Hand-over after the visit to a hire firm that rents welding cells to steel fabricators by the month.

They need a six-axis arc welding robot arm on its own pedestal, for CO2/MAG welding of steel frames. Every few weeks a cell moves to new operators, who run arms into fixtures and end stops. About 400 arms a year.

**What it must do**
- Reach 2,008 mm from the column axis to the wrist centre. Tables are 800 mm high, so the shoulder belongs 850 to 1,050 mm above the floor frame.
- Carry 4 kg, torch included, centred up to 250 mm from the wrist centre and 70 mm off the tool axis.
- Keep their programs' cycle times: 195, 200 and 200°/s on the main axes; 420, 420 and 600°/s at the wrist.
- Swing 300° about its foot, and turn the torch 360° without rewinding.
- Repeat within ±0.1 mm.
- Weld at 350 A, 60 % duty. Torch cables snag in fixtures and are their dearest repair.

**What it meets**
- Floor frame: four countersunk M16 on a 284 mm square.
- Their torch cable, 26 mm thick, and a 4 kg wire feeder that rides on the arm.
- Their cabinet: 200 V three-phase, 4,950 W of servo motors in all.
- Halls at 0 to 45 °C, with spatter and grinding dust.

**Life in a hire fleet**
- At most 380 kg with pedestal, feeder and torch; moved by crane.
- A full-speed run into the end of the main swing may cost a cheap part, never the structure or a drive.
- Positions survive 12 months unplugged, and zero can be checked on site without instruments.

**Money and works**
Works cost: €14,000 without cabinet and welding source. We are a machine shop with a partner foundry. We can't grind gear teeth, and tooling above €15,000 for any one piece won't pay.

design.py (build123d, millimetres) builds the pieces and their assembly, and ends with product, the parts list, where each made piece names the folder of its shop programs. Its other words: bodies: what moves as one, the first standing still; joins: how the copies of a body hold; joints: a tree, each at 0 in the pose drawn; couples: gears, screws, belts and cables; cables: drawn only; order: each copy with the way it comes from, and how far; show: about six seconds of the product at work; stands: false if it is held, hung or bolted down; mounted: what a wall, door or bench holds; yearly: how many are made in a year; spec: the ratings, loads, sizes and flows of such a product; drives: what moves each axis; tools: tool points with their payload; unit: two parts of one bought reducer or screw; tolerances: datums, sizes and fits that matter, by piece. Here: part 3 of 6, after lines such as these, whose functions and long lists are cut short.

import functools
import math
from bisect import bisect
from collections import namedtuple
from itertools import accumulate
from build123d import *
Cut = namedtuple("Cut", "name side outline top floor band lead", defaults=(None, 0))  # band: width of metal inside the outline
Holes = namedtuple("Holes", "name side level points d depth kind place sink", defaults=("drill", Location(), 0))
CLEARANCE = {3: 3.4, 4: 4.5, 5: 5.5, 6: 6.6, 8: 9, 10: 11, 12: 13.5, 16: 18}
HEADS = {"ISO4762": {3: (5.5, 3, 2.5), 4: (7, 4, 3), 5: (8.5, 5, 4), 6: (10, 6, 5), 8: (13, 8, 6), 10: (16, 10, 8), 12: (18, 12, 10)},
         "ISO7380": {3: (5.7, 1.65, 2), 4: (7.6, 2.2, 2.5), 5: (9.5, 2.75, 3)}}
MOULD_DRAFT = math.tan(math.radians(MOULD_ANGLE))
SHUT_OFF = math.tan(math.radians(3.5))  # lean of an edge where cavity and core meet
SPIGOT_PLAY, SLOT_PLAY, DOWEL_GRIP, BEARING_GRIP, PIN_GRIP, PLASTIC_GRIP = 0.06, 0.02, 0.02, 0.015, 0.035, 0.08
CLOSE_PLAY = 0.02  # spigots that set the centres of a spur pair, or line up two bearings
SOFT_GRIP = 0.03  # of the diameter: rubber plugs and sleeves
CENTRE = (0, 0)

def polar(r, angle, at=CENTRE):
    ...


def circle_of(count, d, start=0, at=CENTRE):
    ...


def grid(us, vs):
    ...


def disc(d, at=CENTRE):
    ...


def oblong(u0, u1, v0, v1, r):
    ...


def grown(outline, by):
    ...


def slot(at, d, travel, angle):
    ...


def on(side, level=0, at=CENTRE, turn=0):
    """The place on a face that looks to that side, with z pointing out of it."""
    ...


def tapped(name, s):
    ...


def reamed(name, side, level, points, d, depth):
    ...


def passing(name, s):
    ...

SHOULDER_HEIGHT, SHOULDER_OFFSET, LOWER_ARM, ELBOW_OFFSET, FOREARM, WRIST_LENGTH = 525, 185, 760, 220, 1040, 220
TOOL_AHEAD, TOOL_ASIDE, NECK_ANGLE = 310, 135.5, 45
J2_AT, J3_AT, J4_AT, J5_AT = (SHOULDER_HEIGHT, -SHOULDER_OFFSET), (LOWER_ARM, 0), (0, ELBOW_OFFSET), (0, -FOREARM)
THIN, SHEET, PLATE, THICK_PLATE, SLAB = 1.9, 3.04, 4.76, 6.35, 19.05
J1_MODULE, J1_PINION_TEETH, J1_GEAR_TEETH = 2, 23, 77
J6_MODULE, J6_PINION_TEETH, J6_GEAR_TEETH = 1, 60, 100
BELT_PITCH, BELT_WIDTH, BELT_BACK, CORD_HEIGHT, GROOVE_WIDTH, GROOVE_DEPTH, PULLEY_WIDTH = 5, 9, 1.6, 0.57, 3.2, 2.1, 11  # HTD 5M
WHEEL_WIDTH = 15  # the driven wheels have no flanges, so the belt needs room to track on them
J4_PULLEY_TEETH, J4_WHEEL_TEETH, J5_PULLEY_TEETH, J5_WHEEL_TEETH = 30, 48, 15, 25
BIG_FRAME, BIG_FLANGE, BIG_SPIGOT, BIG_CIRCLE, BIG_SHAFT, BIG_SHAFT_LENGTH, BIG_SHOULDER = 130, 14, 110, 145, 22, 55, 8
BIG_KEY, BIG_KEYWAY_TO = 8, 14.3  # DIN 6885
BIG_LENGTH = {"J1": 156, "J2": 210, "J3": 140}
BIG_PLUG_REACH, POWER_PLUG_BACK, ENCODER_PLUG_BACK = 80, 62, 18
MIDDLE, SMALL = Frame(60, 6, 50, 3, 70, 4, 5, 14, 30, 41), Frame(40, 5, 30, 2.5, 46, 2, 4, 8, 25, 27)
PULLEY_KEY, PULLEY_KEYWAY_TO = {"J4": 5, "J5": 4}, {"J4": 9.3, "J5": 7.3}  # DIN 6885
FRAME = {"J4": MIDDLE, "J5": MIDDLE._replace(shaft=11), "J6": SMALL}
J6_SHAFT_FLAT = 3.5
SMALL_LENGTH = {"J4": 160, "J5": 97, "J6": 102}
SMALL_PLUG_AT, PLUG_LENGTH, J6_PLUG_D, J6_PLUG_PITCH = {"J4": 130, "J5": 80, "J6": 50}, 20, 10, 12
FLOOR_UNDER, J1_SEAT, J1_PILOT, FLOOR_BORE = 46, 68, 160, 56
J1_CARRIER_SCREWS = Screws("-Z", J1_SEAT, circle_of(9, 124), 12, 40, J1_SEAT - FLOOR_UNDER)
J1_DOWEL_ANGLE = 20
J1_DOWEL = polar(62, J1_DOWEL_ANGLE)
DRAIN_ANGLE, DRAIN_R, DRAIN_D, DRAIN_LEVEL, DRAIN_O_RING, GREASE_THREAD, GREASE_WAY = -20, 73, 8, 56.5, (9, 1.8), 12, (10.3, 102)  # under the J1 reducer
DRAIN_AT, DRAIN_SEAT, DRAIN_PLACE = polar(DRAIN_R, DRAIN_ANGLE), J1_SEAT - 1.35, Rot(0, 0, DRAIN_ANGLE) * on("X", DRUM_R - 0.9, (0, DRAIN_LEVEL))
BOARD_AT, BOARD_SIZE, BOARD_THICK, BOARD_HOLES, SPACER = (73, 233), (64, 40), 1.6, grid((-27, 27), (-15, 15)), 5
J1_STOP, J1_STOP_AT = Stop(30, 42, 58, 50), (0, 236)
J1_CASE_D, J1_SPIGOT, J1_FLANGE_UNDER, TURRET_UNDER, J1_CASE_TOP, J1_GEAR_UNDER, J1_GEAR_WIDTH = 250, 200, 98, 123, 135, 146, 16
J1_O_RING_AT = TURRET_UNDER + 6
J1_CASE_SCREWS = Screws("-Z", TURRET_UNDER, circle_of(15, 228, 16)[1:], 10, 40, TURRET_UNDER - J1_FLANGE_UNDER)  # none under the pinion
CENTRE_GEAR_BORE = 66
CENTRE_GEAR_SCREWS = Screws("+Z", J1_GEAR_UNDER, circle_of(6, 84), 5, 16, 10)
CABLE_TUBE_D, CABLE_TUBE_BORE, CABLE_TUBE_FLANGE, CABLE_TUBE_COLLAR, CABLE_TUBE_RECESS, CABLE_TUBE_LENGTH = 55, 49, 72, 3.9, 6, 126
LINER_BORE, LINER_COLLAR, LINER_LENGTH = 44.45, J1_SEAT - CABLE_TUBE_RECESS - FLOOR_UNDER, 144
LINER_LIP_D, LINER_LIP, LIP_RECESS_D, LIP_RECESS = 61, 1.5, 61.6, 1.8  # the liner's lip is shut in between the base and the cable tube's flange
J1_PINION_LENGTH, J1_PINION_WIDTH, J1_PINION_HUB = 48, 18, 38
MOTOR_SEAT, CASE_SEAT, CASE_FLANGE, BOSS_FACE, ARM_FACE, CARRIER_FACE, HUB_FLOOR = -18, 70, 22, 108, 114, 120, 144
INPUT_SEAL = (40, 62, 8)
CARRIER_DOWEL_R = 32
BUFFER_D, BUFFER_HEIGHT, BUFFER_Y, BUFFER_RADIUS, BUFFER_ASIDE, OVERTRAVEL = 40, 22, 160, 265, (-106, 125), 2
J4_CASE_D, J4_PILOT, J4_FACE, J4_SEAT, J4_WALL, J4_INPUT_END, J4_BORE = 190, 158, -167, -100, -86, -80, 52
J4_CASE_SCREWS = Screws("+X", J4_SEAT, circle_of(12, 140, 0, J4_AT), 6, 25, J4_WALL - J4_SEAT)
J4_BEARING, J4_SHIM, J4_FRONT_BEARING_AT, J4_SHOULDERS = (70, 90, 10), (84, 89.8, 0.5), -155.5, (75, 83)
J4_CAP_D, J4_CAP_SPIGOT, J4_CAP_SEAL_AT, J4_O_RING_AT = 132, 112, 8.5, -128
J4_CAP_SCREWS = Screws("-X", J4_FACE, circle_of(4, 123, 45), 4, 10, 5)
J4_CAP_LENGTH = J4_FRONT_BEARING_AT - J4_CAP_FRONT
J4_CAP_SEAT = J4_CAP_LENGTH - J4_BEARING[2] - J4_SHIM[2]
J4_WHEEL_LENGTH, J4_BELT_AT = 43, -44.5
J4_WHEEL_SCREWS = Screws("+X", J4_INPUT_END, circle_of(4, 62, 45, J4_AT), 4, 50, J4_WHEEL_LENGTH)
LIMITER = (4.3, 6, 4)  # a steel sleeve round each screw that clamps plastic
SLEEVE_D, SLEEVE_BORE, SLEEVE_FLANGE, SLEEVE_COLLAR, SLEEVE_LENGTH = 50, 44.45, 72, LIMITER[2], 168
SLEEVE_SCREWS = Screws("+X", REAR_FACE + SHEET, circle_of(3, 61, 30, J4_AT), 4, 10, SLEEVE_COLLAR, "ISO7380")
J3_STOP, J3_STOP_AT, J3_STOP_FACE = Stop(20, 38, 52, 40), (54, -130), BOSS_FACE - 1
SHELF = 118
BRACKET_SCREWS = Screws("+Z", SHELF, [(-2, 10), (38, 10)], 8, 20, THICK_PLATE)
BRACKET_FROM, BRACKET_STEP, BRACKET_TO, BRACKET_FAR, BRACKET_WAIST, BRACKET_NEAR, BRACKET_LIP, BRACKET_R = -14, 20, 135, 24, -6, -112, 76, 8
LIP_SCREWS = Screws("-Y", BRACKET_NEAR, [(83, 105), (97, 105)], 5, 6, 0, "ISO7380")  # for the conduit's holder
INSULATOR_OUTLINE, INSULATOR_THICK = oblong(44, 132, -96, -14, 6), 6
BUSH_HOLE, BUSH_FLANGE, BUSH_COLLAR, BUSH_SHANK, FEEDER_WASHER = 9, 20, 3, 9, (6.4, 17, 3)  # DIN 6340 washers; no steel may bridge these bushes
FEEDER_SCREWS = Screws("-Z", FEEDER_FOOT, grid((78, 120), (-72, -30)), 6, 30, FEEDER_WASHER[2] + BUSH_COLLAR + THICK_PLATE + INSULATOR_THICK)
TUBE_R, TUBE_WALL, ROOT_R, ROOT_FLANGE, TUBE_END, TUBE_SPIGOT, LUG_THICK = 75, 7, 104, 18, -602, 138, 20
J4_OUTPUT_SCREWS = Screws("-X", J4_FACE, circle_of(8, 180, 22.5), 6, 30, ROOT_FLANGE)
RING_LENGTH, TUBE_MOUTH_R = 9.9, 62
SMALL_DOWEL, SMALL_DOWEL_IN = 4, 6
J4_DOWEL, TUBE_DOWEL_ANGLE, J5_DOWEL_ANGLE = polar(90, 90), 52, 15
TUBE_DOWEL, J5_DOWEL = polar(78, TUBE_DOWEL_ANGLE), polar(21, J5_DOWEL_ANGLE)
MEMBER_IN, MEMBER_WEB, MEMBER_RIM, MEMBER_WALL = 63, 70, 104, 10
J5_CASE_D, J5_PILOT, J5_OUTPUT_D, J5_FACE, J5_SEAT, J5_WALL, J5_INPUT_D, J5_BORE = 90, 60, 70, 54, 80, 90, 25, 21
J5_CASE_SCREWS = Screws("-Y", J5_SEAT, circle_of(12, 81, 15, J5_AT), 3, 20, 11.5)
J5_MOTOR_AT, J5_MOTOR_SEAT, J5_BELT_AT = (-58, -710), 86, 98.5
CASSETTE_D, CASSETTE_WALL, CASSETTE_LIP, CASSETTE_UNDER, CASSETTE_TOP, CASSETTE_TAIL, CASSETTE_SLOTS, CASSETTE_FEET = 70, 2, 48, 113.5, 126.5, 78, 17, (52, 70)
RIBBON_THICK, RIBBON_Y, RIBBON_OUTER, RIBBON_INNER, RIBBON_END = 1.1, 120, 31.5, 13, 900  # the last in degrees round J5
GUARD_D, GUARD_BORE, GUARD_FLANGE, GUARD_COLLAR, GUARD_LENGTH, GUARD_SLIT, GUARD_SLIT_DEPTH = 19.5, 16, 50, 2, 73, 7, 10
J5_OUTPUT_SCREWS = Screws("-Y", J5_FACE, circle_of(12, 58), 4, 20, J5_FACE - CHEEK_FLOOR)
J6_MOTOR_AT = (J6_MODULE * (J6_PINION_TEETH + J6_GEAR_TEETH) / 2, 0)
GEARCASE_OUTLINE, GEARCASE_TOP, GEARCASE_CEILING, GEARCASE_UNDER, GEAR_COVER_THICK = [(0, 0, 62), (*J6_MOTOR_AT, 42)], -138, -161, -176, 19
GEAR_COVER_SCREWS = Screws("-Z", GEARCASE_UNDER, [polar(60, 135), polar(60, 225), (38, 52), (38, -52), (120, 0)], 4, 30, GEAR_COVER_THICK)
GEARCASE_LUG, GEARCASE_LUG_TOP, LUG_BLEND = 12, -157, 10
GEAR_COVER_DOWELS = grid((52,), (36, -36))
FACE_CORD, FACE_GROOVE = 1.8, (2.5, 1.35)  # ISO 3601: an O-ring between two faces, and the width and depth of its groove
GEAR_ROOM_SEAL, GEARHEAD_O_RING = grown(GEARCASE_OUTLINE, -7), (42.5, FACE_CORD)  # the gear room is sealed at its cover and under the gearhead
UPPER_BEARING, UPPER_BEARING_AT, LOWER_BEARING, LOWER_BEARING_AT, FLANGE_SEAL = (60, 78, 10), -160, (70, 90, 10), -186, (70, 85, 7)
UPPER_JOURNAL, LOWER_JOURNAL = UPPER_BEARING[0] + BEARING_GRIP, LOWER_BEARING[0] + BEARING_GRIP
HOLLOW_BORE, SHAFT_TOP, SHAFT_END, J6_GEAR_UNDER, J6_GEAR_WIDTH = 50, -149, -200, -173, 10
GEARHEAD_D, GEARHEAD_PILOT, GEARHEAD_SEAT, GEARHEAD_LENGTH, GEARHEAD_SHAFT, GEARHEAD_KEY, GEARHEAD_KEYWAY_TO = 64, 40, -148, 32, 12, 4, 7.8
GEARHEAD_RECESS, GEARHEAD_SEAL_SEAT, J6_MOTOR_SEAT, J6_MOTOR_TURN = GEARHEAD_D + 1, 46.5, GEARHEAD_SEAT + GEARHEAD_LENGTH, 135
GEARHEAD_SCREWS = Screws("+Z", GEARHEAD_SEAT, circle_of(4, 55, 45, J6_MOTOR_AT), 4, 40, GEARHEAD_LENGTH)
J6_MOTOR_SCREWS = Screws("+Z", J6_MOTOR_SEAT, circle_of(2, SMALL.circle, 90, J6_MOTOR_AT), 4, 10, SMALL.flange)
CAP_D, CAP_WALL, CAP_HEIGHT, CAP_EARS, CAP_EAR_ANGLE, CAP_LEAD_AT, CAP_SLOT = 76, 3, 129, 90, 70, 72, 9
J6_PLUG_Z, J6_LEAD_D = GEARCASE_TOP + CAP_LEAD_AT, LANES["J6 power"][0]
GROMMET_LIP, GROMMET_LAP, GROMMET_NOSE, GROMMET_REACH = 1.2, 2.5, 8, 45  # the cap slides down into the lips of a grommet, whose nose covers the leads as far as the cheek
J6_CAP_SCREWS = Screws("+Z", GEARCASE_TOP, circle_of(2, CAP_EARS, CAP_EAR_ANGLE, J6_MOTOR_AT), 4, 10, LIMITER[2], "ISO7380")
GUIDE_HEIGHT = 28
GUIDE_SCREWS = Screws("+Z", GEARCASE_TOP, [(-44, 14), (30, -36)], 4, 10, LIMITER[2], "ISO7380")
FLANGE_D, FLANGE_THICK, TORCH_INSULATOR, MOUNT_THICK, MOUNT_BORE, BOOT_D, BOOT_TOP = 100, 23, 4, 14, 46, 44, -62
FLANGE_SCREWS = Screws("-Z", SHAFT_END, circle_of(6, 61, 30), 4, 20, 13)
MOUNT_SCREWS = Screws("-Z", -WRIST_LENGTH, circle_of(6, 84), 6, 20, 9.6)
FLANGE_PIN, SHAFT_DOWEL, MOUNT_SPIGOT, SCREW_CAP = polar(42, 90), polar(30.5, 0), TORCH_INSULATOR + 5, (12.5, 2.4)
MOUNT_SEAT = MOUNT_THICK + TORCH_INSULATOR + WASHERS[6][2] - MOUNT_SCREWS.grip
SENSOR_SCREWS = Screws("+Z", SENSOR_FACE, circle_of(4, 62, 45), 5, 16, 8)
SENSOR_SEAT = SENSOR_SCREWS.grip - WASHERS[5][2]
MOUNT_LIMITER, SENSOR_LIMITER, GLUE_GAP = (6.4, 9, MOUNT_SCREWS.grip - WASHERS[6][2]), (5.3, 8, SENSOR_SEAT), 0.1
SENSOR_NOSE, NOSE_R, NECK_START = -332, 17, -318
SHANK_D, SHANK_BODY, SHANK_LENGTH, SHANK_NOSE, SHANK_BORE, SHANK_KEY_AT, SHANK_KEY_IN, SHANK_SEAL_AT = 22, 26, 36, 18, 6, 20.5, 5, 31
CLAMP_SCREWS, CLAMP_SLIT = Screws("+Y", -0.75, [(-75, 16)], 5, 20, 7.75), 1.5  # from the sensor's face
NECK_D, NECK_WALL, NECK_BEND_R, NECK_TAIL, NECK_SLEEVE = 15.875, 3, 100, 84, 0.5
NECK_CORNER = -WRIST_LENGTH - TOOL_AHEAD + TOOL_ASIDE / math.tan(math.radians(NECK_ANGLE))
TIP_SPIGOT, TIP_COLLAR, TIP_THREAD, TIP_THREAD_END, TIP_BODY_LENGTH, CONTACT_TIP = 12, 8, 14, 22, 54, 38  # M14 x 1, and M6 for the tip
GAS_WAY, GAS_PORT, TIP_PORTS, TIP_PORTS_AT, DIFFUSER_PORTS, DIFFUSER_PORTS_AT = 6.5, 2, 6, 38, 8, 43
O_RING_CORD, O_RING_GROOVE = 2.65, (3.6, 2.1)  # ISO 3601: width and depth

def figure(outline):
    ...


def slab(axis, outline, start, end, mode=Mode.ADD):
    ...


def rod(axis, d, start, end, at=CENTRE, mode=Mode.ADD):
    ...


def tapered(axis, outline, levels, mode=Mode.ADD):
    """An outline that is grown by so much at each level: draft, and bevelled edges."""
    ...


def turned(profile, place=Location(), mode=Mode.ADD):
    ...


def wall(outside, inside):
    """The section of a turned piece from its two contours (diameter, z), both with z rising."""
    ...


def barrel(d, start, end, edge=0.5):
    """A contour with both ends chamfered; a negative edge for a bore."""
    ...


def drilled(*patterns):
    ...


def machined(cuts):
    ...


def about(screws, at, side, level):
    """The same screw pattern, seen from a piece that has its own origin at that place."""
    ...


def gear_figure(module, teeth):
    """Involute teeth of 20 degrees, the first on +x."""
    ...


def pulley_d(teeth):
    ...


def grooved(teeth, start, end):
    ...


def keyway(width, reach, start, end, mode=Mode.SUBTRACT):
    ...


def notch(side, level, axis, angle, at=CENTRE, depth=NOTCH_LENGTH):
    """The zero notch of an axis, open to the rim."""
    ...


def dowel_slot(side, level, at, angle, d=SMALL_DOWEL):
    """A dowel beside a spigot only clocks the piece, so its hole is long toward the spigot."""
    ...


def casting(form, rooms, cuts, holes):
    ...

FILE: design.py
def make_feeder_bracket():
    outer, top = BRACKET_R + THICK_PLATE, SHELF + THICK_PLATE
    bend = (BRACKET_NEAR + outer, top - outer)
    with BuildPart() as part:
        slab("Z", bracket_outline(bend[0]), SHELF, top)
        slab("X", [(bend[0] + 1, SHELF, 0), (bend[0] + 1, top, 0), (*bend, outer), (BRACKET_NEAR, BRACKET_LIP, 0), (BRACKET_NEAR + THICK_PLATE, BRACKET_LIP, 0), (*bend, -BRACKET_R)], BRACKET_STEP, BRACKET_TO)
        drilled(passing("shelf", BRACKET_SCREWS), passing("feeder", FEEDER_SCREWS)._replace(d=BUSH_HOLE), tapped("lip", LIP_SCREWS))
    return part.part


def bracket_outline(near):
    return [(BRACKET_STEP, near, 0), (BRACKET_TO, near, 0), (BRACKET_TO - 10, BRACKET_FAR - 10, 10), (BRACKET_FROM + 10, BRACKET_FAR - 10, 10),
            (BRACKET_FROM + 10, BRACKET_WAIST + 10, 10), (BRACKET_STEP - 10, BRACKET_WAIST - 10, -10)]


# ---- Milled pieces
def make_feeder_insulator():
    with BuildPart() as part:
        slab("Z", INSULATOR_OUTLINE, 0, INSULATOR_THICK)
        drilled(*INSULATOR_HOLES)
    return part.part


INSULATOR_HOLES = [Holes("feeder screws", "+Z", INSULATOR_THICK, FEEDER_SCREWS.points, BUSH_HOLE, INSULATOR_THICK + 0.5)]


GEAR_COVER_UNDER = GEARCASE_UNDER - GEAR_COVER_THICK
GEAR_COVER_CUTS = [Cut("bearing seat", "+Z", disc(LOWER_BEARING[1]), GEARCASE_UNDER, LOWER_BEARING_AT, None, 0.5), Cut("shoulder bore", "+Z", disc(83), LOWER_BEARING_AT, GEAR_COVER_UNDER),
                   Cut("room for the pinion screw", "+Z", disc(40, J6_MOTOR_AT), GEARCASE_UNDER, GEARCASE_UNDER - 8), Cut("dowel slot", "+Z", slot(GEAR_COVER_DOWELS[1], 4.02, 1, 90), GEARCASE_UNDER, GEARCASE_UNDER - 7),
                   Cut("seal seat", "-Z", disc(FLANGE_SEAL[1]), GEAR_COVER_UNDER, GEAR_COVER_UNDER + FLANGE_SEAL[2], 4, 0.5), notch("-Z", GEAR_COVER_UNDER, "J6", 180, depth=4)]
GEAR_COVER_HOLES = [Holes("screws", "+Z", GEARCASE_UNDER, GEAR_COVER_SCREWS.points, CLEARANCE[4], GEAR_COVER_THICK + 0.5), Holes("dowel", "+Z", GEARCASE_UNDER, GEAR_COVER_DOWELS[:1], 4.02, 7, "ream")]


def gear_cover_face():
    with BuildSketch(mode=Mode.PRIVATE) as sketch:
        add(figure(GEARCASE_OUTLINE))
        with Locations(*GEAR_COVER_SCREWS.points):
            Circle(GEARCASE_LUG / 2)
        offset(amount=LUG_BLEND)
        offset(amount=-LUG_BLEND)
    return sketch.face()


def make_gear_cover():
    with BuildPart() as part:
        slab("Z", gear_cover_face(), GEAR_COVER_UNDER, GEARCASE_UNDER)
        with BuildSketch(Plane.XY.offset(GEARCASE_UNDER)):
            add(figure(grown(GEAR_ROOM_SEAL, FACE_GROOVE[0] / 2)))
            add(figure(grown(GEAR_ROOM_SEAL, -FACE_GROOVE[0] / 2)), mode=Mode.SUBTRACT)
        extrude(amount=-FACE_GROOVE[1], mode=Mode.SUBTRACT)
        machined(GEAR_COVER_CUTS)
        drilled(*GEAR_COVER_HOLES)
    return part.part


# ---- Turned pieces: outer and inner contour (diameter, z)
def gear_d(module, teeth):
    return module * (teeth + 2)


def pin_contours(stop):
    return barrel(stop.d + PIN_GRIP, -stop.sunk, stop.proud, 1), [(0, -stop.sunk), (0, stop.proud)]


SHANK_SOCKET, LINER_D = NECK_START - SENSOR_NOSE, CABLE_TUBE_BORE + PLASTIC_GRIP
GEAR_TOP, J5_WHEEL_LENGTH = J6_GEAR_UNDER + J6_GEAR_WIDTH, 19
J5_TEETH_FROM, J5_TEETH_TO = (PULLEY_WIDTH - WHEEL_WIDTH) / 2, (PULLEY_WIDTH + WHEEL_WIDTH) / 2
ROUNDS = {
    "j1_stop_pin": pin_contours(J1_STOP), "j3_stop_pin": pin_contours(J3_STOP),
    "tube_liner": ([(CABLE_TUBE_D - 1, 0), (CABLE_TUBE_D, 0.5), (CABLE_TUBE_D, LINER_COLLAR), (LINER_LIP_D, LINER_COLLAR), (LINER_LIP_D, LINER_COLLAR + LINER_LIP),
                    (LINER_D, LINER_COLLAR + LINER_LIP), (LINER_D, LINER_LENGTH - 0.5), (CABLE_TUBE_BORE - 0.5, LINER_LENGTH)],
                   [(LINER_BORE + 8, 0), (LINER_BORE, 4), (LINER_BORE, LINER_LENGTH - 2), (LINER_BORE + 2, LINER_LENGTH)]),
    "neck_shank": ([*barrel(SHANK_D - 0.02, 0, SHANK_BODY), (SHANK_NOSE - SPIGOT_PLAY, SHANK_BODY), *barrel(SHANK_NOSE - SPIGOT_PLAY, SHANK_BODY, SHANK_LENGTH)[2:]],
                   [(SHANK_BORE, 0), (SHANK_BORE, SHANK_LENGTH)]),
    "cable_tube": ([(CABLE_TUBE_FLANGE - 1.1, 0), (CABLE_TUBE_FLANGE - 0.1, 0.5), (CABLE_TUBE_FLANGE - 0.1, CABLE_TUBE_COLLAR), (CABLE_TUBE_D, CABLE_TUBE_COLLAR), (CABLE_TUBE_D, CABLE_TUBE_LENGTH - 2), (CABLE_TUBE_D - 2, CABLE_TUBE_LENGTH)],
                   [(LIP_RECESS_D, 0), (LIP_RECESS_D, LIP_RECESS), *barrel(CABLE_TUBE_BORE, LIP_RECESS, CABLE_TUBE_LENGTH, -1)]),
    "centre_gear": (barrel(gear_d(J1_MODULE, J1_GEAR_TEETH), 0, J1_GEAR_WIDTH, 0)[1:3], barrel(CENTRE_GEAR_BORE, 0, J1_GEAR_WIDTH, -0.5)),
    "j1_pinion": ([(J1_PINION_HUB - 2, 0), (J1_PINION_HUB, 1), (J1_PINION_HUB, J1_PINION_LENGTH - J1_PINION_WIDTH), *barrel(gear_d(J1_MODULE, J1_PINION_TEETH), J1_PINION_LENGTH - J1_PINION_WIDTH, J1_PINION_LENGTH, 0)[1:3]],
                  barrel(BIG_SHAFT, 0, J1_PINION_LENGTH, -0.5)),
    "j6_pinion": (barrel(gear_d(J6_MODULE, J6_PINION_TEETH), 0, J6_GEAR_WIDTH, 0)[1:3], barrel(GEARHEAD_SHAFT, 0, J6_GEAR_WIDTH, -0.5)),
    "hollow_shaft": ([(LOWER_BEARING[0] - 1, SHAFT_END), (LOWER_JOURNAL, SHAFT_END + 1), (LOWER_JOURNAL, GEARCASE_UNDER), (75, GEARCASE_UNDER), (75, J6_GEAR_UNDER),
                      *barrel(gear_d(J6_MODULE, J6_GEAR_TEETH), J6_GEAR_UNDER, GEAR_TOP, 0)[1:3], (65, GEAR_TOP), (65, UPPER_BEARING_AT), (UPPER_JOURNAL, UPPER_BEARING_AT), (UPPER_JOURNAL, SHAFT_TOP - 1), (UPPER_BEARING[0] - 1, SHAFT_TOP)],
                     barrel(HOLLOW_BORE, SHAFT_END, SHAFT_TOP, -0.5)),
    "j4_wheel": ([(71, 0), (72, 0.5), (72, J4_WHEEL_LENGTH - WHEEL_WIDTH), *barrel(pulley_d(J4_WHEEL_TEETH), J4_WHEEL_LENGTH - WHEEL_WIDTH, J4_WHEEL_LENGTH, 0)[1:3]], barrel(55, 0, J4_WHEEL_LENGTH, -0.3)),
    "j4_bearing_cap": ([*barrel(J4_CAP_D, 0, J4_CAP_SCREWS.grip), (J4_CAP_SPIGOT - CLOSE_PLAY, J4_CAP_SCREWS.grip), *barrel(J4_CAP_SPIGOT - CLOSE_PLAY, 0, 12)[2:], (100, 12), *barrel(100, 0, J4_CAP_LENGTH)[2:]],
                       [(J4_BORE + 1, 0), (J4_BORE, 0.5), (J4_BORE, 4), (J4_SHOULDERS[1], 4), (J4_SHOULDERS[1], J4_CAP_SEAT), (J4_BEARING[1], J4_CAP_SEAT), *barrel(J4_BEARING[1], 0, J4_CAP_LENGTH, -0.5)[2:]]),
    "j5_wheel": ([*barrel(pulley_d(J5_WHEEL_TEETH), J5_TEETH_FROM, J5_TEETH_TO, 0)[1:3], (32.5, J5_TEETH_TO), (32.5, J5_WHEEL_LENGTH - 0.5), (31.5, J5_WHEEL_LENGTH)], barrel(J5_INPUT_D, J5_TEETH_FROM, J5_WHEEL_LENGTH, -0.5)),
    "guide_sleeve": ([(SLEEVE_FLANGE - 1, 0), (SLEEVE_FLANGE, 0.5), (SLEEVE_FLANGE, SLEEVE_COLLAR), (SLEEVE_D, SLEEVE_COLLAR), (SLEEVE_D, SLEEVE_LENGTH - 0.5), (SLEEVE_D - 1, SLEEVE_LENGTH)], barrel(SLEEVE_BORE, 0, SLEEVE_LENGTH, -1)),
    "lead_guard": ([(GUARD_FLANGE - 1.1, 0), (GUARD_FLANGE - 0.1, 0.5), (GUARD_FLANGE - 0.1, GUARD_COLLAR), (GUARD_D, GUARD_COLLAR), (GUARD_D, GUARD_LENGTH - 0.5), (GUARD_D - 1, GUARD_LENGTH)],
                   [(GUARD_BORE + 3, 0), (GUARD_BORE, 1.5), (GUARD_BORE, GUARD_LENGTH - 0.5), (GUARD_BORE + 1, GUARD_LENGTH)]),
    "centring_ring": (barrel(TUBE_SPIGOT - 0.06, 0, RING_LENGTH), barrel(124, 0, RING_LENGTH, -1)),
    "tool_flange": (barrel(FLANGE_D, 0, FLANGE_THICK, 1), [(HOLLOW_BORE + 1, 0), (HOLLOW_BORE, 0.5), (HOLLOW_BORE, SHAFT_END + WRIST_LENGTH), (LOWER_BEARING[0] + SPIGOT_PLAY, SHAFT_END + WRIST_LENGTH),
                                                            (LOWER_BEARING[0] + SPIGOT_PLAY, FLANGE_THICK - 0.5), (LOWER_BEARING[0] + 1, FLANGE_THICK)]),
    "torch_insulator": (barrel(FLANGE_D, 0, TORCH_INSULATOR), barrel(HOLLOW_BORE + 0.2, 0, TORCH_INSULATOR, -0.5)),
    "torch_mount": ([*barrel(FLANGE_D, 0, MOUNT_THICK), (HOLLOW_BORE - 0.02, MOUNT_THICK), *barrel(HOLLOW_BORE - 0.02, 0, MOUNT_THICK + MOUNT_SPIGOT)[2:]], barrel(MOUNT_BORE, 0, MOUNT_THICK + MOUNT_SPIGOT, -0.5)),
    "tip_body": ([(9, -TIP_SPIGOT), (9.75, 0.5 - TIP_SPIGOT), (9.75, 0), (17, 0), (17, TIP_COLLAR), (TIP_THREAD, TIP_COLLAR), (TIP_THREAD, TIP_THREAD_END - 1.5), (11, TIP_THREAD_END), (11, TIP_BODY_LENGTH - 0.5), (10, TIP_BODY_LENGTH)],
                 [(5, -TIP_SPIGOT), (5, TIP_BODY_LENGTH)])}
SET_SCREW_AT, WHEEL_SCREW_AT = 15, (J5_TEETH_TO + J5_WHEEL_LENGTH) / 2
ROUND_HOLES = {
    "centre_gear": [Holes("screws", "+Z", J1_GEAR_WIDTH, CENTRE_GEAR_SCREWS.points, CLEARANCE[5], J1_GEAR_WIDTH + 0.5), Holes("counterbores", "+Z", J1_GEAR_WIDTH, CENTRE_GEAR_SCREWS.points, 10, J1_GEAR_WIDTH - CENTRE_GEAR_SCREWS.grip, "flat")],
    "hollow_shaft": [tapped("tool flange", FLANGE_SCREWS), reamed("dowel", "-Z", SHAFT_END, [SHAFT_DOWEL], SMALL_DOWEL, SMALL_DOWEL_IN)],
    "neck_shank": [Holes("socket for the neck", "-Z", 0, [CENTRE], 16, SHANK_SOCKET, "flat"), reamed("key pin", "-X", -SHANK_D / 2, [(0, SHANK_KEY_AT)], SMALL_DOWEL, SHANK_KEY_IN)],
    "j4_wheel": [passing("screws", about(J4_WHEEL_SCREWS, J4_AT, "+Z", 0))],
    "j4_bearing_cap": [passing("screws", about(J4_CAP_SCREWS, CENTRE, "-Z", J4_CAP_SCREWS.grip))],
    "j5_wheel": [Holes("set screw", "+X", 16.5, [(0, WHEEL_SCREW_AT)], 3, 6, "tap"), Holes("set screw", "+Y", 16.5, [(WHEEL_SCREW_AT, 0)], 3, 6, "tap")],
    "tool_flange": [Holes("shaft screws", "-Z", 0, FLANGE_SCREWS.points, CLEARANCE[4], 21), Holes("counterbores", "-Z", 0, FLANGE_SCREWS.points, 8, SHAFT_END + WRIST_LENGTH - FLANGE_SCREWS.grip, "flat"),
                    tapped("torch", about(MOUNT_SCREWS, CENTRE, "-Z", 0)), Holes("pin", "-Z", 0, [FLANGE_PIN], 6 - DOWEL_GRIP, 8, "ream")],
    "torch_insulator": [Holes("limiters", "+Z", TORCH_INSULATOR, MOUNT_SCREWS.points, MOUNT_LIMITER[1] + 0.5, TORCH_INSULATOR + 0.5), Holes("pin", "+Z", TORCH_INSULATOR, [FLANGE_PIN], CLEARANCE[6], TORCH_INSULATOR + 0.5)],
    "torch_mount": [Holes("flange screws", "-Z", 0, MOUNT_SCREWS.points, MOUNT_LIMITER[1] + GLUE_GAP, MOUNT_THICK + 0.5), Holes("counterbores", "-Z", 0, MOUNT_SCREWS.points, SCREW_CAP[0], MOUNT_SEAT, "flat"),
                    Holes("sensor screws", "+Z", MOUNT_THICK, SENSOR_SCREWS.points, SENSOR_LIMITER[1] + GLUE_GAP, MOUNT_THICK + 0.5), Holes("counterbores", "+Z", MOUNT_THICK, SENSOR_SCREWS.points, 10.5, MOUNT_THICK - SENSOR_SEAT, "flat")],
    "guide_sleeve": [Holes("screws", "-Z", 0, [(u, ELBOW_OFFSET - v) for u, v in SLEEVE_SCREWS.points], LIMITER[1], SLEEVE_COLLAR + 0.5)],
    "lead_guard": [Holes("for the wrist's dowel", "-Z", 0, [J5_DOWEL], SMALL_DOWEL + 0.2, GUARD_COLLAR + 0.5)],
    "tip_body": [Holes("contact tip", "+Z", TIP_BODY_LENGTH, [CENTRE], 6, 11, "tap"), Holes("gas way", "-Z", -TIP_SPIGOT, [CENTRE], GAS_WAY, TIP_SPIGOT + TIP_PORTS_AT + GAS_PORT),
                 *[Holes("gas port", "+X", 6, [(0, TIP_PORTS_AT)], GAS_PORT, 4, place=Rot(0, 0, 360 * k / TIP_PORTS)) for k in range(TIP_PORTS)]]}
ROUND_CUTS = {"lead_guard": [Cut("slit for the ribbons", "+Z", slot(polar(GUARD_D / 2, RIBBON_END), GUARD_SLIT, 8, RIBBON_END), GUARD_LENGTH, GUARD_LENGTH - GUARD_SLIT_DEPTH)],
              "tool_flange": [dowel_slot("+Z", SHAFT_END + WRIST_LENGTH, SHAFT_DOWEL, 0), notch("+Z", FLANGE_THICK, "J6", 180)], "torch_mount": [dowel_slot("+Z", MOUNT_THICK, FLANGE_PIN, 90, 6)]}


def round_piece(name):
    with BuildPart() as part:
        turned(wall(*ROUNDS[name]))
        machined(ROUND_CUTS.get(name, []))
        drilled(*ROUND_HOLES.get(name, []))
    return part.part


def toothed(name, module, teeth, start, end, key=None):
    with BuildPart() as part:
        add(round_piece(name))
        with BuildSketch(Plane.XY.offset(start)):
            Circle(gear_d(module, teeth) / 2 + 1)
            add(gear_figure(module, teeth), mode=Mode.SUBTRACT)
        extrude(amount=end - start, mode=Mode.SUBTRACT)
        if key:
            keyway(*key, 0, end)
    return part.part


def make_centre_gear():
    return toothed("centre_gear", J1_MODULE, J1_GEAR_TEETH, 0, J1_GEAR_WIDTH)


def make_j1_pinion():
    return toothed("j1_pinion", J1_MODULE, J1_PINION_TEETH, J1_PINION_LENGTH - J1_PINION_WIDTH, J1_PINION_LENGTH, (BIG_KEY, BIG_KEYWAY_TO))


def make_j6_pinion():
    return toothed("j6_pinion", J6_MODULE, J6_PINION_TEETH, 0, J6_GEAR_WIDTH, (GEARHEAD_KEY, GEARHEAD_KEYWAY_TO))


def make_hollow_shaft():
    return toothed("hollow_shaft", J6_MODULE, J6_GEAR_TEETH, J6_GEAR_UNDER, GEAR_TOP)


def make_j4_wheel():
    with BuildPart() as part:
        add(round_piece("j4_wheel"))
        grooved(J4_WHEEL_TEETH, J4_WHEEL_LENGTH - WHEEL_WIDTH, J4_WHEEL_LENGTH)
    return part.part


def make_j4_bearing_cap():
    with BuildPart() as part:
        add(round_piece("j4_bearing_cap"))
        seal_groove(J4_CAP_SPIGOT, J4_CAP_SEAL_AT)
    return part.part


def make_j5_wheel():
    with BuildPart() as part:
        add(round_piece("j5_wheel"))
        grooved(J5_WHEEL_TEETH, J5_TEETH_FROM, J5_TEETH_TO)
    return part.part


def make_cable_tube():
    return round_piece("cable_tube")


def make_tube_liner():
    return round_piece("tube_liner")


def make_j1_stop_pin():
    return round_piece("j1_stop_pin")


def make_j3_stop_pin():
    return round_piece("j3_stop_pin")


def make_neck_shank():
    with BuildPart() as part:
        add(round_piece("neck_shank"))
        seal_groove(SHANK_NOSE, SHANK_SEAL_AT)
    return part.part


def make_guide_sleeve():
    return round_piece("guide_sleeve")


def make_lead_guard():
    return round_piece("lead_guard")


def make_centring_ring():
    return round_piece("centring_ring")


def make_tool_flange():
    return round_piece("tool_flange")


def make_torch_insulator():
    return round_piece("torch_insulator")


def make_torch_mount():
    return round_piece("torch_mount")


def make_tip_body():
    return round_piece("tip_body")


# ---- Torch neck and hood
NECK_SETBACK = NECK_BEND_R * math.tan(math.radians(NECK_ANGLE / 2))
NECK_HEAD = NECK_START - NECK_CORNER


def neck_tube(outside, bore, start):
    x, z = polar(NECK_TAIL, NECK_ANGLE - 90, (0, -NECK_HEAD))
    with BuildPart() as part:
        with BuildLine():
            FilletPolyline((0, 0, start), (0, 0, -NECK_HEAD), (x, 0, z), radius=NECK_BEND_R)
        with BuildSketch(Plane.XY.offset(start)):
            Circle(outside / 2)
            Circle(bore / 2, mode=Mode.SUBTRACT)
        sweep()
    return part.part


def make_torch_neck():
    return neck_tube(NECK_D, NECK_D - 2 * NECK_WALL, 0)


def make_neck_sleeve():
    return neck_tube(NECK_D + 2 * NECK_SLEEVE, NECK_D + 0.02, SENSOR_NOSE - NECK_START)


SENSOR_CONE = [(NOSE_R, -80), (24, -80), (35, -26), (35, -18), (32, -15)]  # from the sensor's face
KEY_HOLE = Holes("way to the clamp screw", "+Y", 30, CLAMP_SCREWS.points, 9.5, 30 - CLAMP_SCREWS.level - CLAMP_SCREWS.grip, "flat")


def make_torch_hood():
    with BuildPart() as part:
        turned([*SENSOR_CONE, (32, -12), (33, -12), (37.5, -17), (37.5, -26), (26, -82.5, 3), (NOSE_R, -82.5)])
        drilled(KEY_HOLE)
    return part.part


# ---- Moulded and printed covers
def drawn(axis, outline, start, end, mode=Mode.ADD):
    """An outline that narrows from start to end by a mould's draft."""
    tapered(axis, outline, [(start, 0), (end, -abs(end - start) * MOULD_DRAFT)], mode)


CAP_EAR_PLACES = circle_of(2, CAP_EARS, CAP_EAR_ANGLE)


def cap_skin(by=0):
    r = CAP_D / 2 + by
    return [(0, 0), (r + 1.2, 0), (r + 1, 12), (r, 13), (r - CAP_HEIGHT * MOULD_DRAFT, CAP_HEIGHT, 6), (0, CAP_HEIGHT)]


def cap_hollow(by=0):
    r, top = CAP_D / 2 - CAP_WALL + by, CAP_HEIGHT - CAP_WALL
    return [(0, 0), (r, 0), (r - top * MOULD_DRAFT, top, 3), (0, top)]


def cap_slot(by=0):
    """Open to the rim: the cap goes on over the plugged leads"""
    end = CAP_LEAD_AT + J6_PLUG_PITCH / 2
    foot = CAP_SLOT / 2 + by + end * SHUT_OFF
    return [(-foot, 0, 0), (foot, 0, 0), (0, end, CAP_SLOT / 2 + by)]


def cap_form():
    with BuildPart() as part:
        turned(cap_skin(), Rot(0, 0, 180))
        for at in CAP_EAR_PLACES:
            drawn("Z", [(0, 0, 12), (*at, 6.5)], 0, J6_CAP_SCREWS.grip)
        for root in circle_of(2, 10.4, CAP_EAR_ANGLE + 90):  # a rib on each side of both screws
            drawn("Z", slot(root, 1.8, CAP_EARS + 1, CAP_EAR_ANGLE), 1, 10)
    return part.part


def cap_rooms():
    outside = cap_form()
    with BuildPart() as part:
        turned(cap_hollow())
        for at in CAP_EAR_PLACES:
            rod("Z", LIMITER[1], 0, J6_CAP_SCREWS.grip, at)
        extrude(Plane.YZ.rotated((0, 0, J6_MOTOR_TURN - 180)) * figure(cap_slot()), CAP_D)
        add(outside, mode=Mode.INTERSECT)
    return part.part


def make_motor_cap():
    return casting(cap_form(), cap_rooms(), [], [])


def make_cap_grommet():
    behind = Rot(0, 0, 180)
    with BuildPart() as groove:
        turned(cap_skin(), behind)
        turned(cap_hollow(), behind, Mode.SUBTRACT)
        slab("X", cap_slot(0.2), 0, CAP_D, Mode.SUBTRACT)
    with BuildPart() as part:
        turned(cap_skin(GROMMET_LIP), behind)
        slab("X", cap_slot(GROMMET_LAP), 0, CAP_D, Mode.INTERSECT)
        slab("X", slot((0, CAP_LEAD_AT), GROMMET_NOSE, J6_PLUG_PITCH, 90), 0, GROMMET_REACH)
        turned(cap_hollow(-GROMMET_LIP), behind, Mode.SUBTRACT)
        add(groove.part, mode=Mode.SUBTRACT)
        for at in circle_of(2, J6_PLUG_PITCH, 90, (0, CAP_LEAD_AT)):
            rod("X", J6_LEAD_D, 0, GROMMET_REACH, at, Mode.SUBTRACT)
    return part.part


def limiter_seats(points, foot, top):
    """A hole for each steel sleeve, and a well over it for the screw's head."""
    for at in points:
        rod("Z", LIMITER[1] + 0.2, foot, top, at, Mode.SUBTRACT)
        rod("Z", 8.5, foot + LIMITER[2], top, at, Mode.SUBTRACT)


def make_cable_guide():
    with BuildPart() as part:
        rod("Z", 53, 0, 10)
        for at in GUIDE_SCREWS.points:
            slab("Z", [(0, 0, 18), (*at, 8)], 0, 6)
            rod("Z", 15, 0, GUIDE_HEIGHT, at)
            slab("Z", [(0, 0, 3), (*at, 3)], 0, GUIDE_HEIGHT - 2)
        rod("Z", BOOT_D + 2, 0, GUIDE_HEIGHT, mode=Mode.SUBTRACT)
        limiter_seats(GUIDE_SCREWS.points, 0, GUIDE_HEIGHT)
    return part.part

def make_lead_cassette():
    feet, room, floor = grid(CASSETTE_FEET, (0,)), CASSETTE_D - 2 * CASSETTE_WALL, CASSETTE_UNDER + CASSETTE_WALL
    half = (CASSETTE_SLOTS + J6_LEAD_D) / 2 + CASSETTE_WALL
    with BuildPart() as part:
        turned(wall(barrel(CASSETTE_D, CASSETTE_UNDER, CASSETTE_TOP, 1), barrel(J5_BORE, CASSETTE_UNDER, CASSETTE_TOP, -0.5)))
        slab("Z", oblong(20, CASSETTE_TAIL, -half, half, 1), CASSETTE_UNDER, CASSETTE_TOP - 2)
        slab("Z", [(*at, 6) for at in feet], MEMBER_RIM, CASSETTE_UNDER)
        rod("Z", room, floor, CASSETTE_TOP - 1.5, mode=Mode.SUBTRACT)
        rod("Z", CASSETTE_LIP, floor, CASSETTE_TOP, mode=Mode.SUBTRACT)
        for aside in (-CASSETTE_SLOTS / 2, CASSETTE_SLOTS / 2):  # these grip the ends of the jackets
            slab("X", [(aside, level, J6_LEAD_D / 2) for level in (RIBBON_Y, CASSETTE_TOP + 1)], CASSETTE_FEET[0] - 8, CASSETTE_TAIL, Mode.SUBTRACT)
            slab("Z", oblong(18, CASSETTE_FEET[0] - 8, aside - J6_LEAD_D / 2, aside + J6_LEAD_D / 2, 0), floor, CASSETTE_TOP, Mode.SUBTRACT)
        limiter_seats(feet, MEMBER_RIM, CASSETTE_TOP)
    return part.part


def make_battery_board():
    with BuildPart() as part:
        with BuildSketch():
            Rectangle(*BOARD_SIZE)
            with Locations(*BOARD_HOLES):
                Circle(1.6, mode=Mode.SUBTRACT)
        extrude(amount=BOARD_THICK)
    return part.part


# ---- Bought: servo motors. The flange face is z = 0, the shaft points to +z, the plugs to +x
def octagon(across, corners):
    with BuildSketch(mode=Mode.PRIVATE) as sketch:
        Rectangle(across, across)
        Rectangle(corners, corners, rotation=45, mode=Mode.INTERSECT)
        fillet(sketch.vertices(), across / 30)
    return sketch.face()


def rotor_contour(length, r, shaft, gap):
    """Encoder disc, brake disc and magnet stack on their shaft."""
    steps = [(0.93, 0.9, 0.7), (0.72, 0.66, 1), (0.58, 0.14, 1)]
    points = [(0, -0.95 * length - gap), (shaft + gap / 20, -0.95 * length - gap)]
    for back, front, size in steps:
        back, front = round(-back * length) - gap, round(-front * length) + gap
        points += [(shaft + gap / 20, back), (r * size + gap, back), (r * size + gap, front), (shaft + gap / 20, front)]
    return points


def make_big_motor(axis):
    length, half = BIG_LENGTH[axis], BIG_FRAME / 2
    end = 34 - length
    with BuildPart() as part:
        slab("Z", octagon(BIG_FRAME - 6, 150), end, -BIG_FLANGE)
        for start, stop in ((end, end + 40), (-32, -BIG_FLANGE)):
            slab("Z", octagon(BIG_FRAME - 2, 156), start, stop)
        for at in circle_of(4, BIG_CIRCLE + 14, 45):
            rod("Z", 36, end, -BIG_FLANGE, at, Mode.SUBTRACT)
        slab("Z", oblong(-half, half, -half, half, 12), -BIG_FLANGE, 0)
        cap = [(40, -length, 6), (42, end - 14), (56, end - 13, 4)] if axis == "J2" else [(55, -length, 8)]
        turned([(0, -length), *cap, (58, end), (0, end)])
        turned(wall(barrel(BIG_SPIGOT - CLOSE_PLAY, -1, 6), [(0, -1), (0, 6)]))
        turned([(52.9, 1.2), (56, 1.2), (56, 4.8), (52.9, 4.8)], mode=Mode.SUBTRACT)
        slab("X", oblong(-20, 20, POWER_PLUG_BACK - length - 20, POWER_PLUG_BACK - length + 20, 3), 50, BIG_PLUG_REACH - 10)
        rod("X", 30, 50, BIG_PLUG_REACH, (0, POWER_PLUG_BACK - length))
        rod("X", 20, 36, BIG_PLUG_REACH, (0, ENCODER_PLUG_BACK - length))
        turned(rotor_contour(length, 40, 15, 0.5) + [(15.025, 7), (0, 7)], mode=Mode.SUBTRACT)
        drilled(Holes("flange", "+Z", 0, circle_of(4, BIG_CIRCLE, 45), CLEARANCE[8], BIG_FLANGE, "flat"))
    return part.part


def make_big_rotor(axis):
    with BuildPart() as part:
        turned(rotor_contour(BIG_LENGTH[axis], 40, 15, 0) + [(15, BIG_SHOULDER), (BIG_SHAFT / 2 - 0.01, BIG_SHOULDER), (BIG_SHAFT / 2 - 0.01, BIG_SHAFT_LENGTH - 1), (BIG_SHAFT / 2 - 1, BIG_SHAFT_LENGTH), (0, BIG_SHAFT_LENGTH)])
        keyway(BIG_KEY, BIG_KEYWAY_TO - 0.3, 12, BIG_SHAFT_LENGTH - 3, Mode.ADD)
        rod("Z", 6, BIG_SHAFT_LENGTH - 20, BIG_SHAFT_LENGTH, mode=Mode.SUBTRACT)
    return part.part


def make_small_motor(axis):
    frame, length = FRAME[axis], SMALL_LENGTH[axis]
    half = frame.size / 2
    with BuildPart() as part:
        slab("Z", octagon(frame.size, 1.25 * frame.size), -length, -frame.flange)
        for at in circle_of(frame.count, frame.circle + 2, 45):
            rod("Z", frame.screw + 7, -length, -frame.flange, at, Mode.SUBTRACT)
        slab("Z", oblong(-half, half, -half, half, 3), -frame.flange, 0)
        rod("Z", frame.spigot - 0.02, 0, frame.pilot)
        if axis == "J6":  # two plugs, slim enough to pass through J5
            for at in circle_of(2, J6_PLUG_PITCH, 90, (0, -SMALL_PLUG_AT[axis])):
                rod("X", J6_PLUG_D, half - 2, frame.plug_reach, at)
        else:
            slab("X", oblong(-7, 7, -SMALL_PLUG_AT[axis] - PLUG_LENGTH / 2, -SMALL_PLUG_AT[axis] + PLUG_LENGTH / 2, 2), half - 2, frame.plug_reach)
        turned(rotor_contour(length, 0.55 * half, frame.shaft / 2, 0.4) + [(frame.shaft / 2 + 0.02, 4), (0, 4)], mode=Mode.SUBTRACT)
        drilled(Holes("flange", "+Z", 0, circle_of(frame.count, frame.circle, 45), CLEARANCE[frame.screw], frame.flange, "flat"))
    return part.part


def make_small_rotor(axis):
    frame = FRAME[axis]
    with BuildPart() as part:
        turned(rotor_contour(SMALL_LENGTH[axis], 0.275 * frame.size, frame.shaft / 2, 0) + [(frame.shaft / 2, frame.shaft_length), (0, frame.shaft_length)])
        if axis in PULLEY_KEY:
            keyway(PULLEY_KEY[axis], PULLEY_KEYWAY_TO[axis] - 0.3, 9, frame.shaft_length - 1, Mode.ADD)
        else:
            slab("Z", oblong(J6_SHAFT_FLAT, 6, -4, 4, 0), 5, 32, Mode.SUBTRACT)
    return part.part


# ---- Bought: reducers, teeth
def ring(bore, outside, start, end):
    turned([(bore / 2, start), (outside / 2, start), (outside / 2, end), (bore / 2, end)])


def seal_groove(d, middle):
    half, floor = O_RING_GROOVE[0] / 2, d / 2 - O_RING_GROOVE[1]
    turned([(floor, middle - half), (d / 2 + 1, middle - half), (d / 2 + 1, middle + half), (floor, middle + half)], mode=Mode.SUBTRACT)


def make_j1_case():
    with BuildPart() as part:
        ring(J1_PILOT + 4.1, 204, J1_SEAT + 8, J1_FLANGE_UNDER)
        ring(J1_PILOT + 4.1, J1_CASE_D, J1_FLANGE_UNDER, TURRET_UNDER)
        ring(J1_PILOT + 4.1, J1_SPIGOT - CLOSE_PLAY, TURRET_UNDER, J1_CASE_TOP)
        rod("Z", 180.1, 84, 120, mode=Mode.SUBTRACT)  # race of the main bearings
        seal_groove(J1_SPIGOT, J1_O_RING_AT)
        drilled(passing("case", J1_CASE_SCREWS))
    return part.part


def make_j1_carrier():
    with BuildPart() as part:
        ring(CABLE_TUBE_D + 2, J1_PILOT - SPIGOT_PLAY, J1_SEAT, J1_SEAT + 6)
        ring(CABLE_TUBE_D + 2, J1_PILOT + 4, J1_SEAT + 6, 126)
        ring(100, 180, 84.05, 119.95)
        rod("Z", 76.1, 108, 126, mode=Mode.SUBTRACT)
        rod("Z", 84.1, 108, 116, mode=Mode.SUBTRACT)
        for at in circle_of(3, 119):
            rod("Z", 14, 126, 139, at)
            rod("Z", 42, 128, 137, at)
        drilled(tapped("base", J1_CARRIER_SCREWS), Holes("grease way", "-Z", J1_SEAT, [DRAIN_AT], DRAIN_D, 58, "flat"))
        slab("Z", slot(J1_DOWEL, 8.04, 1, J1_DOWEL_ANGLE), J1_SEAT, J1_SEAT + 14, Mode.SUBTRACT)
    return part.part


def make_j1_input():
    with BuildPart() as part:
        for d, start, end in ((84, 108.05, 115.95), (76, 115.95, 140), (94, 140, J1_GEAR_UNDER), (CENTRE_GEAR_BORE - 0.02, J1_GEAR_UNDER, J1_GEAR_UNDER + 6)):
            ring(CABLE_TUBE_D + 4, d, start, end)
        drilled(Holes("centre gear", "+Z", J1_GEAR_UNDER, CENTRE_GEAR_SCREWS.points, 5, 7, "flat"))
    return part.part


def make_cycloid_case(reducer, screws, at):
    with BuildPart() as part:
        for d, start, end in ((reducer.spigot - SPIGOT_PLAY, CASE_SEAT - 14, CASE_SEAT), (reducer.case, CASE_SEAT, CASE_SEAT + CASE_FLANGE), (reducer.body, CASE_SEAT + CASE_FLANGE, ARM_FACE - 2)):
            ring(reducer.carrier + 0.06, d, start, end)
        rod("Z", reducer.carrier + 12.1, CASE_SEAT + 2, BOSS_FACE - 2, mode=Mode.SUBTRACT)  # race of the main bearings
        seal_groove(reducer.spigot, CASE_SEAT - 7)
        drilled(passing("case", about(screws, at, "+Z", CASE_SEAT)))
    return part.part


INPUT_NOSE, INPUT_END = 20, 54


def make_cycloid_carrier(reducer, screws, at):
    crank = round(reducer.room / 4 + 2)
    with BuildPart() as part:
        ring(0, reducer.carrier - SPIGOT_PLAY, CASE_SEAT - 13, CARRIER_FACE)
        ring(60, reducer.carrier + 12, CASE_SEAT + 2.05, BOSS_FACE - 2.05)
        rod("Z", 28, CASE_SEAT - 13, BOSS_FACE, mode=Mode.SUBTRACT)
        for place in circle_of(3, 2 * crank):
            rod("Z", 18, 41, CASE_SEAT - 13, place)
            rod("Z", 2 * crank - INPUT_NOSE - 0.4, 44, 53, place)
        drilled(tapped("arm", about(screws, at, "+Z", CARRIER_FACE)))
        slab("Z", slot((CARRIER_DOWEL_R, 0), 8.04, 1, 0), CARRIER_FACE - 14, CARRIER_FACE, Mode.SUBTRACT)
    return part.part


def make_input_gear():
    start = MOTOR_SEAT + BIG_SHOULDER
    with BuildPart() as part:
        turned([(BIG_SHAFT / 2, start), (INPUT_SEAL[0] / 2, start), (INPUT_SEAL[0] / 2, 36), (16, 41), (INPUT_NOSE / 2, 42), (INPUT_NOSE / 2, INPUT_END), (3.3, INPUT_END), (3.3, 38), (BIG_SHAFT / 2, 38)])
        keyway(BIG_KEY, BIG_KEYWAY_TO, start, 36)
    return part.part


def make_j4_spline():
    with BuildPart() as part:
        ring(116, J4_PILOT - SPIGOT_PLAY, -140, J4_SEAT)
        ring(120, 140, -148, -140)
        ring(120, 156, -160, -148)  # inner ring of the crossed roller bearing
        seal_groove(J4_PILOT, J4_O_RING_AT)
        drilled(tapped("case", about(J4_CASE_SCREWS, J4_AT, "+Z", J4_SEAT)))
    return part.part


def make_j4_output():
    bore = J4_CAP_SPIGOT / 2
    with BuildPart() as part:
        turned([(bore + 0.7, J4_FACE), ((J4_CASE_D - SPIGOT_PLAY) / 2, J4_FACE), ((J4_CASE_D - SPIGOT_PLAY) / 2, -141), (70.05, -141), (70.05, -147.95), (78.05, -147.95), (78.05, -160.05), (57.5, -160.05),
                (57.5, -110), (bore, -110), (bore, J4_FACE + 1)])
        drilled(tapped("forearm", about(J4_OUTPUT_SCREWS, CENTRE, "-Z", J4_FACE)), Holes("bearing cap", "-Z", J4_FACE, J4_CAP_SCREWS.points, 4, 6.2, "flat"))
        machined([dowel_slot("-Z", J4_FACE, J4_DOWEL, 90)])
    return part.part


def make_j4_wave_generator():
    journal = J4_BEARING[0] + BEARING_GRIP
    with BuildPart() as part:
        for d, start, end in ((journal, J4_FACE + 1, J4_INPUT_END), (J4_SHOULDERS[0], J4_FRONT_BEARING_AT, J4_SEAT), (111.8, -128, -108), (54.96, J4_INPUT_END, J4_INPUT_END + 4)):
            ring(J4_BORE, d, start, end)
        drilled(tapped("wheel", about(J4_WHEEL_SCREWS, J4_AT, "+Z", J4_INPUT_END)))
    return part.part


def make_j5_spline():
    inner = J5_SEAT - J5_CASE_SCREWS.grip
    with BuildPart() as part:
        ring(J5_INPUT_D + 0.1, J5_CASE_D, inner, J5_SEAT)
        ring(J5_INPUT_D + 0.1, J5_PILOT - SPIGOT_PLAY, J5_SEAT, J5_SEAT + 8)
        for d, start, end in ((54, inner, J5_SEAT + 4), (60.1, inner, 72), (68.1, 72, 77)):
            rod("Z", d, start, end, mode=Mode.SUBTRACT)
        drilled(passing("case", about(J5_CASE_SCREWS, J5_AT, "-Z", J5_SEAT)))
    return part.part


def make_j5_output():
    with BuildPart() as part:
        for bore, d, start, end in ((J5_INPUT_D + 0.1, J5_OUTPUT_D - SPIGOT_PLAY, J5_FACE, 68), (51, 60, 68, 72.05), (51, 68, 72.05, 76.95), (51, 53, 76.95, 83)):
            ring(bore, d, start, end)
        drilled(tapped("wrist", about(J5_OUTPUT_SCREWS, CENTRE, "-Z", J5_FACE)))
        machined([dowel_slot("-Z", J5_FACE, J5_DOWEL, J5_DOWEL_ANGLE)])
    return part.part


J5_WHEEL_AT, J5_INPUT_FLAT = J5_BELT_AT - PULLEY_WIDTH / 2, 12


def make_j5_wave_generator():
    with BuildPart() as part:
        ring(J5_BORE, J5_INPUT_D - 0.02, J5_FACE + 2, J5_WHEEL_AT + J5_WHEEL_LENGTH)
        ring(J5_BORE, 50.8, 68.05, 83.95)
        for flat in (oblong(J5_INPUT_FLAT, 14, -5, 5, 0), oblong(-5, 5, J5_INPUT_FLAT, 14, 0)):
            slab("Z", flat, 103, 114, Mode.SUBTRACT)
    return part.part


def make_gearhead():
    with BuildPart() as part:
        turned(wall(barrel(GEARHEAD_PILOT - SPIGOT_PLAY, GEARHEAD_SEAT - 10, GEARHEAD_SEAT + 1, 1), [(20.1, GEARHEAD_SEAT - 10), (20.1, GEARHEAD_SEAT + 1)]))
        ring(20.1, GEARHEAD_D, GEARHEAD_SEAT, J6_MOTOR_SEAT)
        rod("Z", SMALL.spigot, J6_MOTOR_SEAT - 6, J6_MOTOR_SEAT, mode=Mode.SUBTRACT)
        rod("Z", 37, GEARHEAD_SEAT + 2, J6_MOTOR_SEAT - 6, mode=Mode.SUBTRACT)
        drilled(passing("case", about(GEARHEAD_SCREWS, J6_MOTOR_AT, "+Z", GEARHEAD_SEAT)), tapped("motor", about(J6_MOTOR_SCREWS, J6_MOTOR_AT, "+Z", J6_MOTOR_SEAT)))
    return part.part


def make_gearhead_output():
    end = J6_GEAR_UNDER + 0.5
    with BuildPart() as part:
        turned([(0, end), (GEARHEAD_SHAFT / 2 - 0.01, end), (GEARHEAD_SHAFT / 2 - 0.01, GEAR_TOP), (10, GEAR_TOP), (10, -145.95), (18.3, -145.95), (18.3, -122.05), (17.3, -122.05), (17.3, -142), (0, -142)])
        keyway(GEARHEAD_KEY, GEARHEAD_KEYWAY_TO - 0.3, end, GEAR_TOP, Mode.ADD)
        rod("Z", 4, end, end + 12, mode=Mode.SUBTRACT)
    return part.part


def make_gearhead_input():
    with BuildPart() as part:
        ring(SMALL.shaft, 34.4, 7, 19)
        ring(SMALL.shaft, 16, 19, 25.95)
        slab("Z", oblong(J6_SHAFT_FLAT, 6, -4, 4, 0), 7, 19)
    return part.part


def make_motor_pulley(teeth, axis):
    frame = FRAME[axis]
    d, bore = pulley_d(teeth), frame.shaft + 0.02
    with BuildPart() as part:
        ring(bore, d, 0, PULLEY_WIDTH)
        grooved(teeth, 0, PULLEY_WIDTH)
        for outside, start, end in ((d + 5, -1, 0), (d + 5, PULLEY_WIDTH, PULLEY_WIDTH + 1), (2 * frame.shaft + 2, PULLEY_WIDTH + 1, J5_WHEEL_LENGTH)):
            ring(bore, outside, start, end)
        rod("X", 3, 0, frame.shaft + 2, (0, SET_SCREW_AT), Mode.SUBTRACT)
        keyway(PULLEY_KEY[axis], PULLEY_KEYWAY_TO[axis], -1, J5_WHEEL_LENGTH)
    return part.part


def make_belt(wheel_at, wheel_teeth, pulley_at, pulley_teeth):
    path = [(*wheel_at, pulley_d(wheel_teeth) / 2), (*pulley_at, pulley_d(pulley_teeth) / 2)]
    with BuildPart() as part:
        slab("Z", grown(path, BELT_BACK), -BELT_WIDTH / 2, BELT_WIDTH / 2)
        slab("Z", path, -BELT_WIDTH, BELT_WIDTH, Mode.SUBTRACT)
    return part.part


# ---- Bought: bearings, seals and fasteners
@functools.cache
def make_ring(bore, outside, width):
    with BuildPart() as part:
        ring(bore, outside, 0, width)
    return part.part


def make_bearing_ring(size, outer):
    bore, outside, width = size
    middle, gap = (bore + outside) / 4, 0.02 * outer
    edge, lip = (outside / 2, middle + 1.5) if outer else (bore / 2, middle - 1.5)
    with BuildPart() as part:
        turned([(edge, 0), (lip, 0), (lip, 1), (middle - 1 + gap, 1), (middle - 1 + gap, 3), (middle + 1 + gap, width / 2), (middle - 1 + gap, width - 3), (middle - 1 + gap, width - 1), (lip, width - 1), (lip, width), (edge, width)])
    return part.part


@functools.cache
def make_o_ring(bore, cord):
    with BuildPart() as part:
        Torus((bore + cord) / 2, cord / 2)
    return part.part


def make_gear_room_seal():
    """An O-ring as it lies in its groove."""
    path = figure(GEAR_ROOM_SEAL).outer_wire()
    with BuildPart() as part:
        with BuildSketch(Plane(path @ 0, z_dir=path % 0)):
            Circle(FACE_CORD / 2)
        sweep(path=path)
    return part.part


def make_stop_sleeve(stop):
    with BuildPart() as part:
        turned(wall(barrel(stop.sleeve, 0, stop.proud, 2), barrel(stop.d * (1 - SOFT_GRIP), 0, stop.proud, -1)))
    return part.part


def hexagon(across, start, end, mode=Mode.ADD):
    slab("Z", [(*at, 0) for at in circle_of(6, across / math.cos(math.pi / 6))], start, end, mode)


@functools.cache
def make_screw(head, size, length):
    shank = [(0, -length), (size / 2 - 0.4, -length), (size / 2, 0.4 - length), (size / 2, 0)]
    with BuildPart() as part:
        if head == "ISO4017":
            turned(shank + [(0, 0)])
            hexagon(24, 0, 10)
            turned([(0, 10), (12, 10), (15, 8), (15, 11), (0, 11)], mode=Mode.SUBTRACT)
        elif head == "ISO4026":
            turned(shank + [(0, 0)])
            hexagon(size / 2, -2, 0, Mode.SUBTRACT)
        else:
            d, high, key = HEADS[head][size]
            crown = [(d / 2, 0.9 * high), (0.45 * d, high)] if head == "ISO4762" else [(d / 2, 0.15 * high), (0.42 * d, 0.55 * high), (0.24 * d, high)]
            turned(shank + [(d / 2, 0), *crown, (0, high)])
            hexagon(key, 0.45 * high, high, Mode.SUBTRACT)
    return part.part


@functools.cache
def make_dowel(d, length):
    with BuildPart() as part:
        turned(wall(barrel(d, 0, length), [(0, 0), (0, length)]))
    return part.part


def make_insulating_bush():
    with BuildPart() as part:
        ring(6.2, BUSH_HOLE - 0.3, -BUSH_SHANK, 0)
        ring(6.2, BUSH_FLANGE, 0, BUSH_COLLAR)
    return part.part


def make_lifting_eye():  # DIN 580 M10
    with BuildPart() as part:
        turned([(0, -17), (5, -17), (5, 0), (12.5, 0), (12.5, 3), (7, 8), (0, 8)])
        with Locations(on("Y", 0, (24, 0))):
            Torus(18, 4)
    return part.part


def make_buffer():
    with BuildPart() as part:
        turned([(0, -13), (4, -13), (4, 0), (BUFFER_D / 2, 0), (BUFFER_D / 2 - 1, BUFFER_HEIGHT, 4), (0, BUFFER_HEIGHT)])
    return part.part
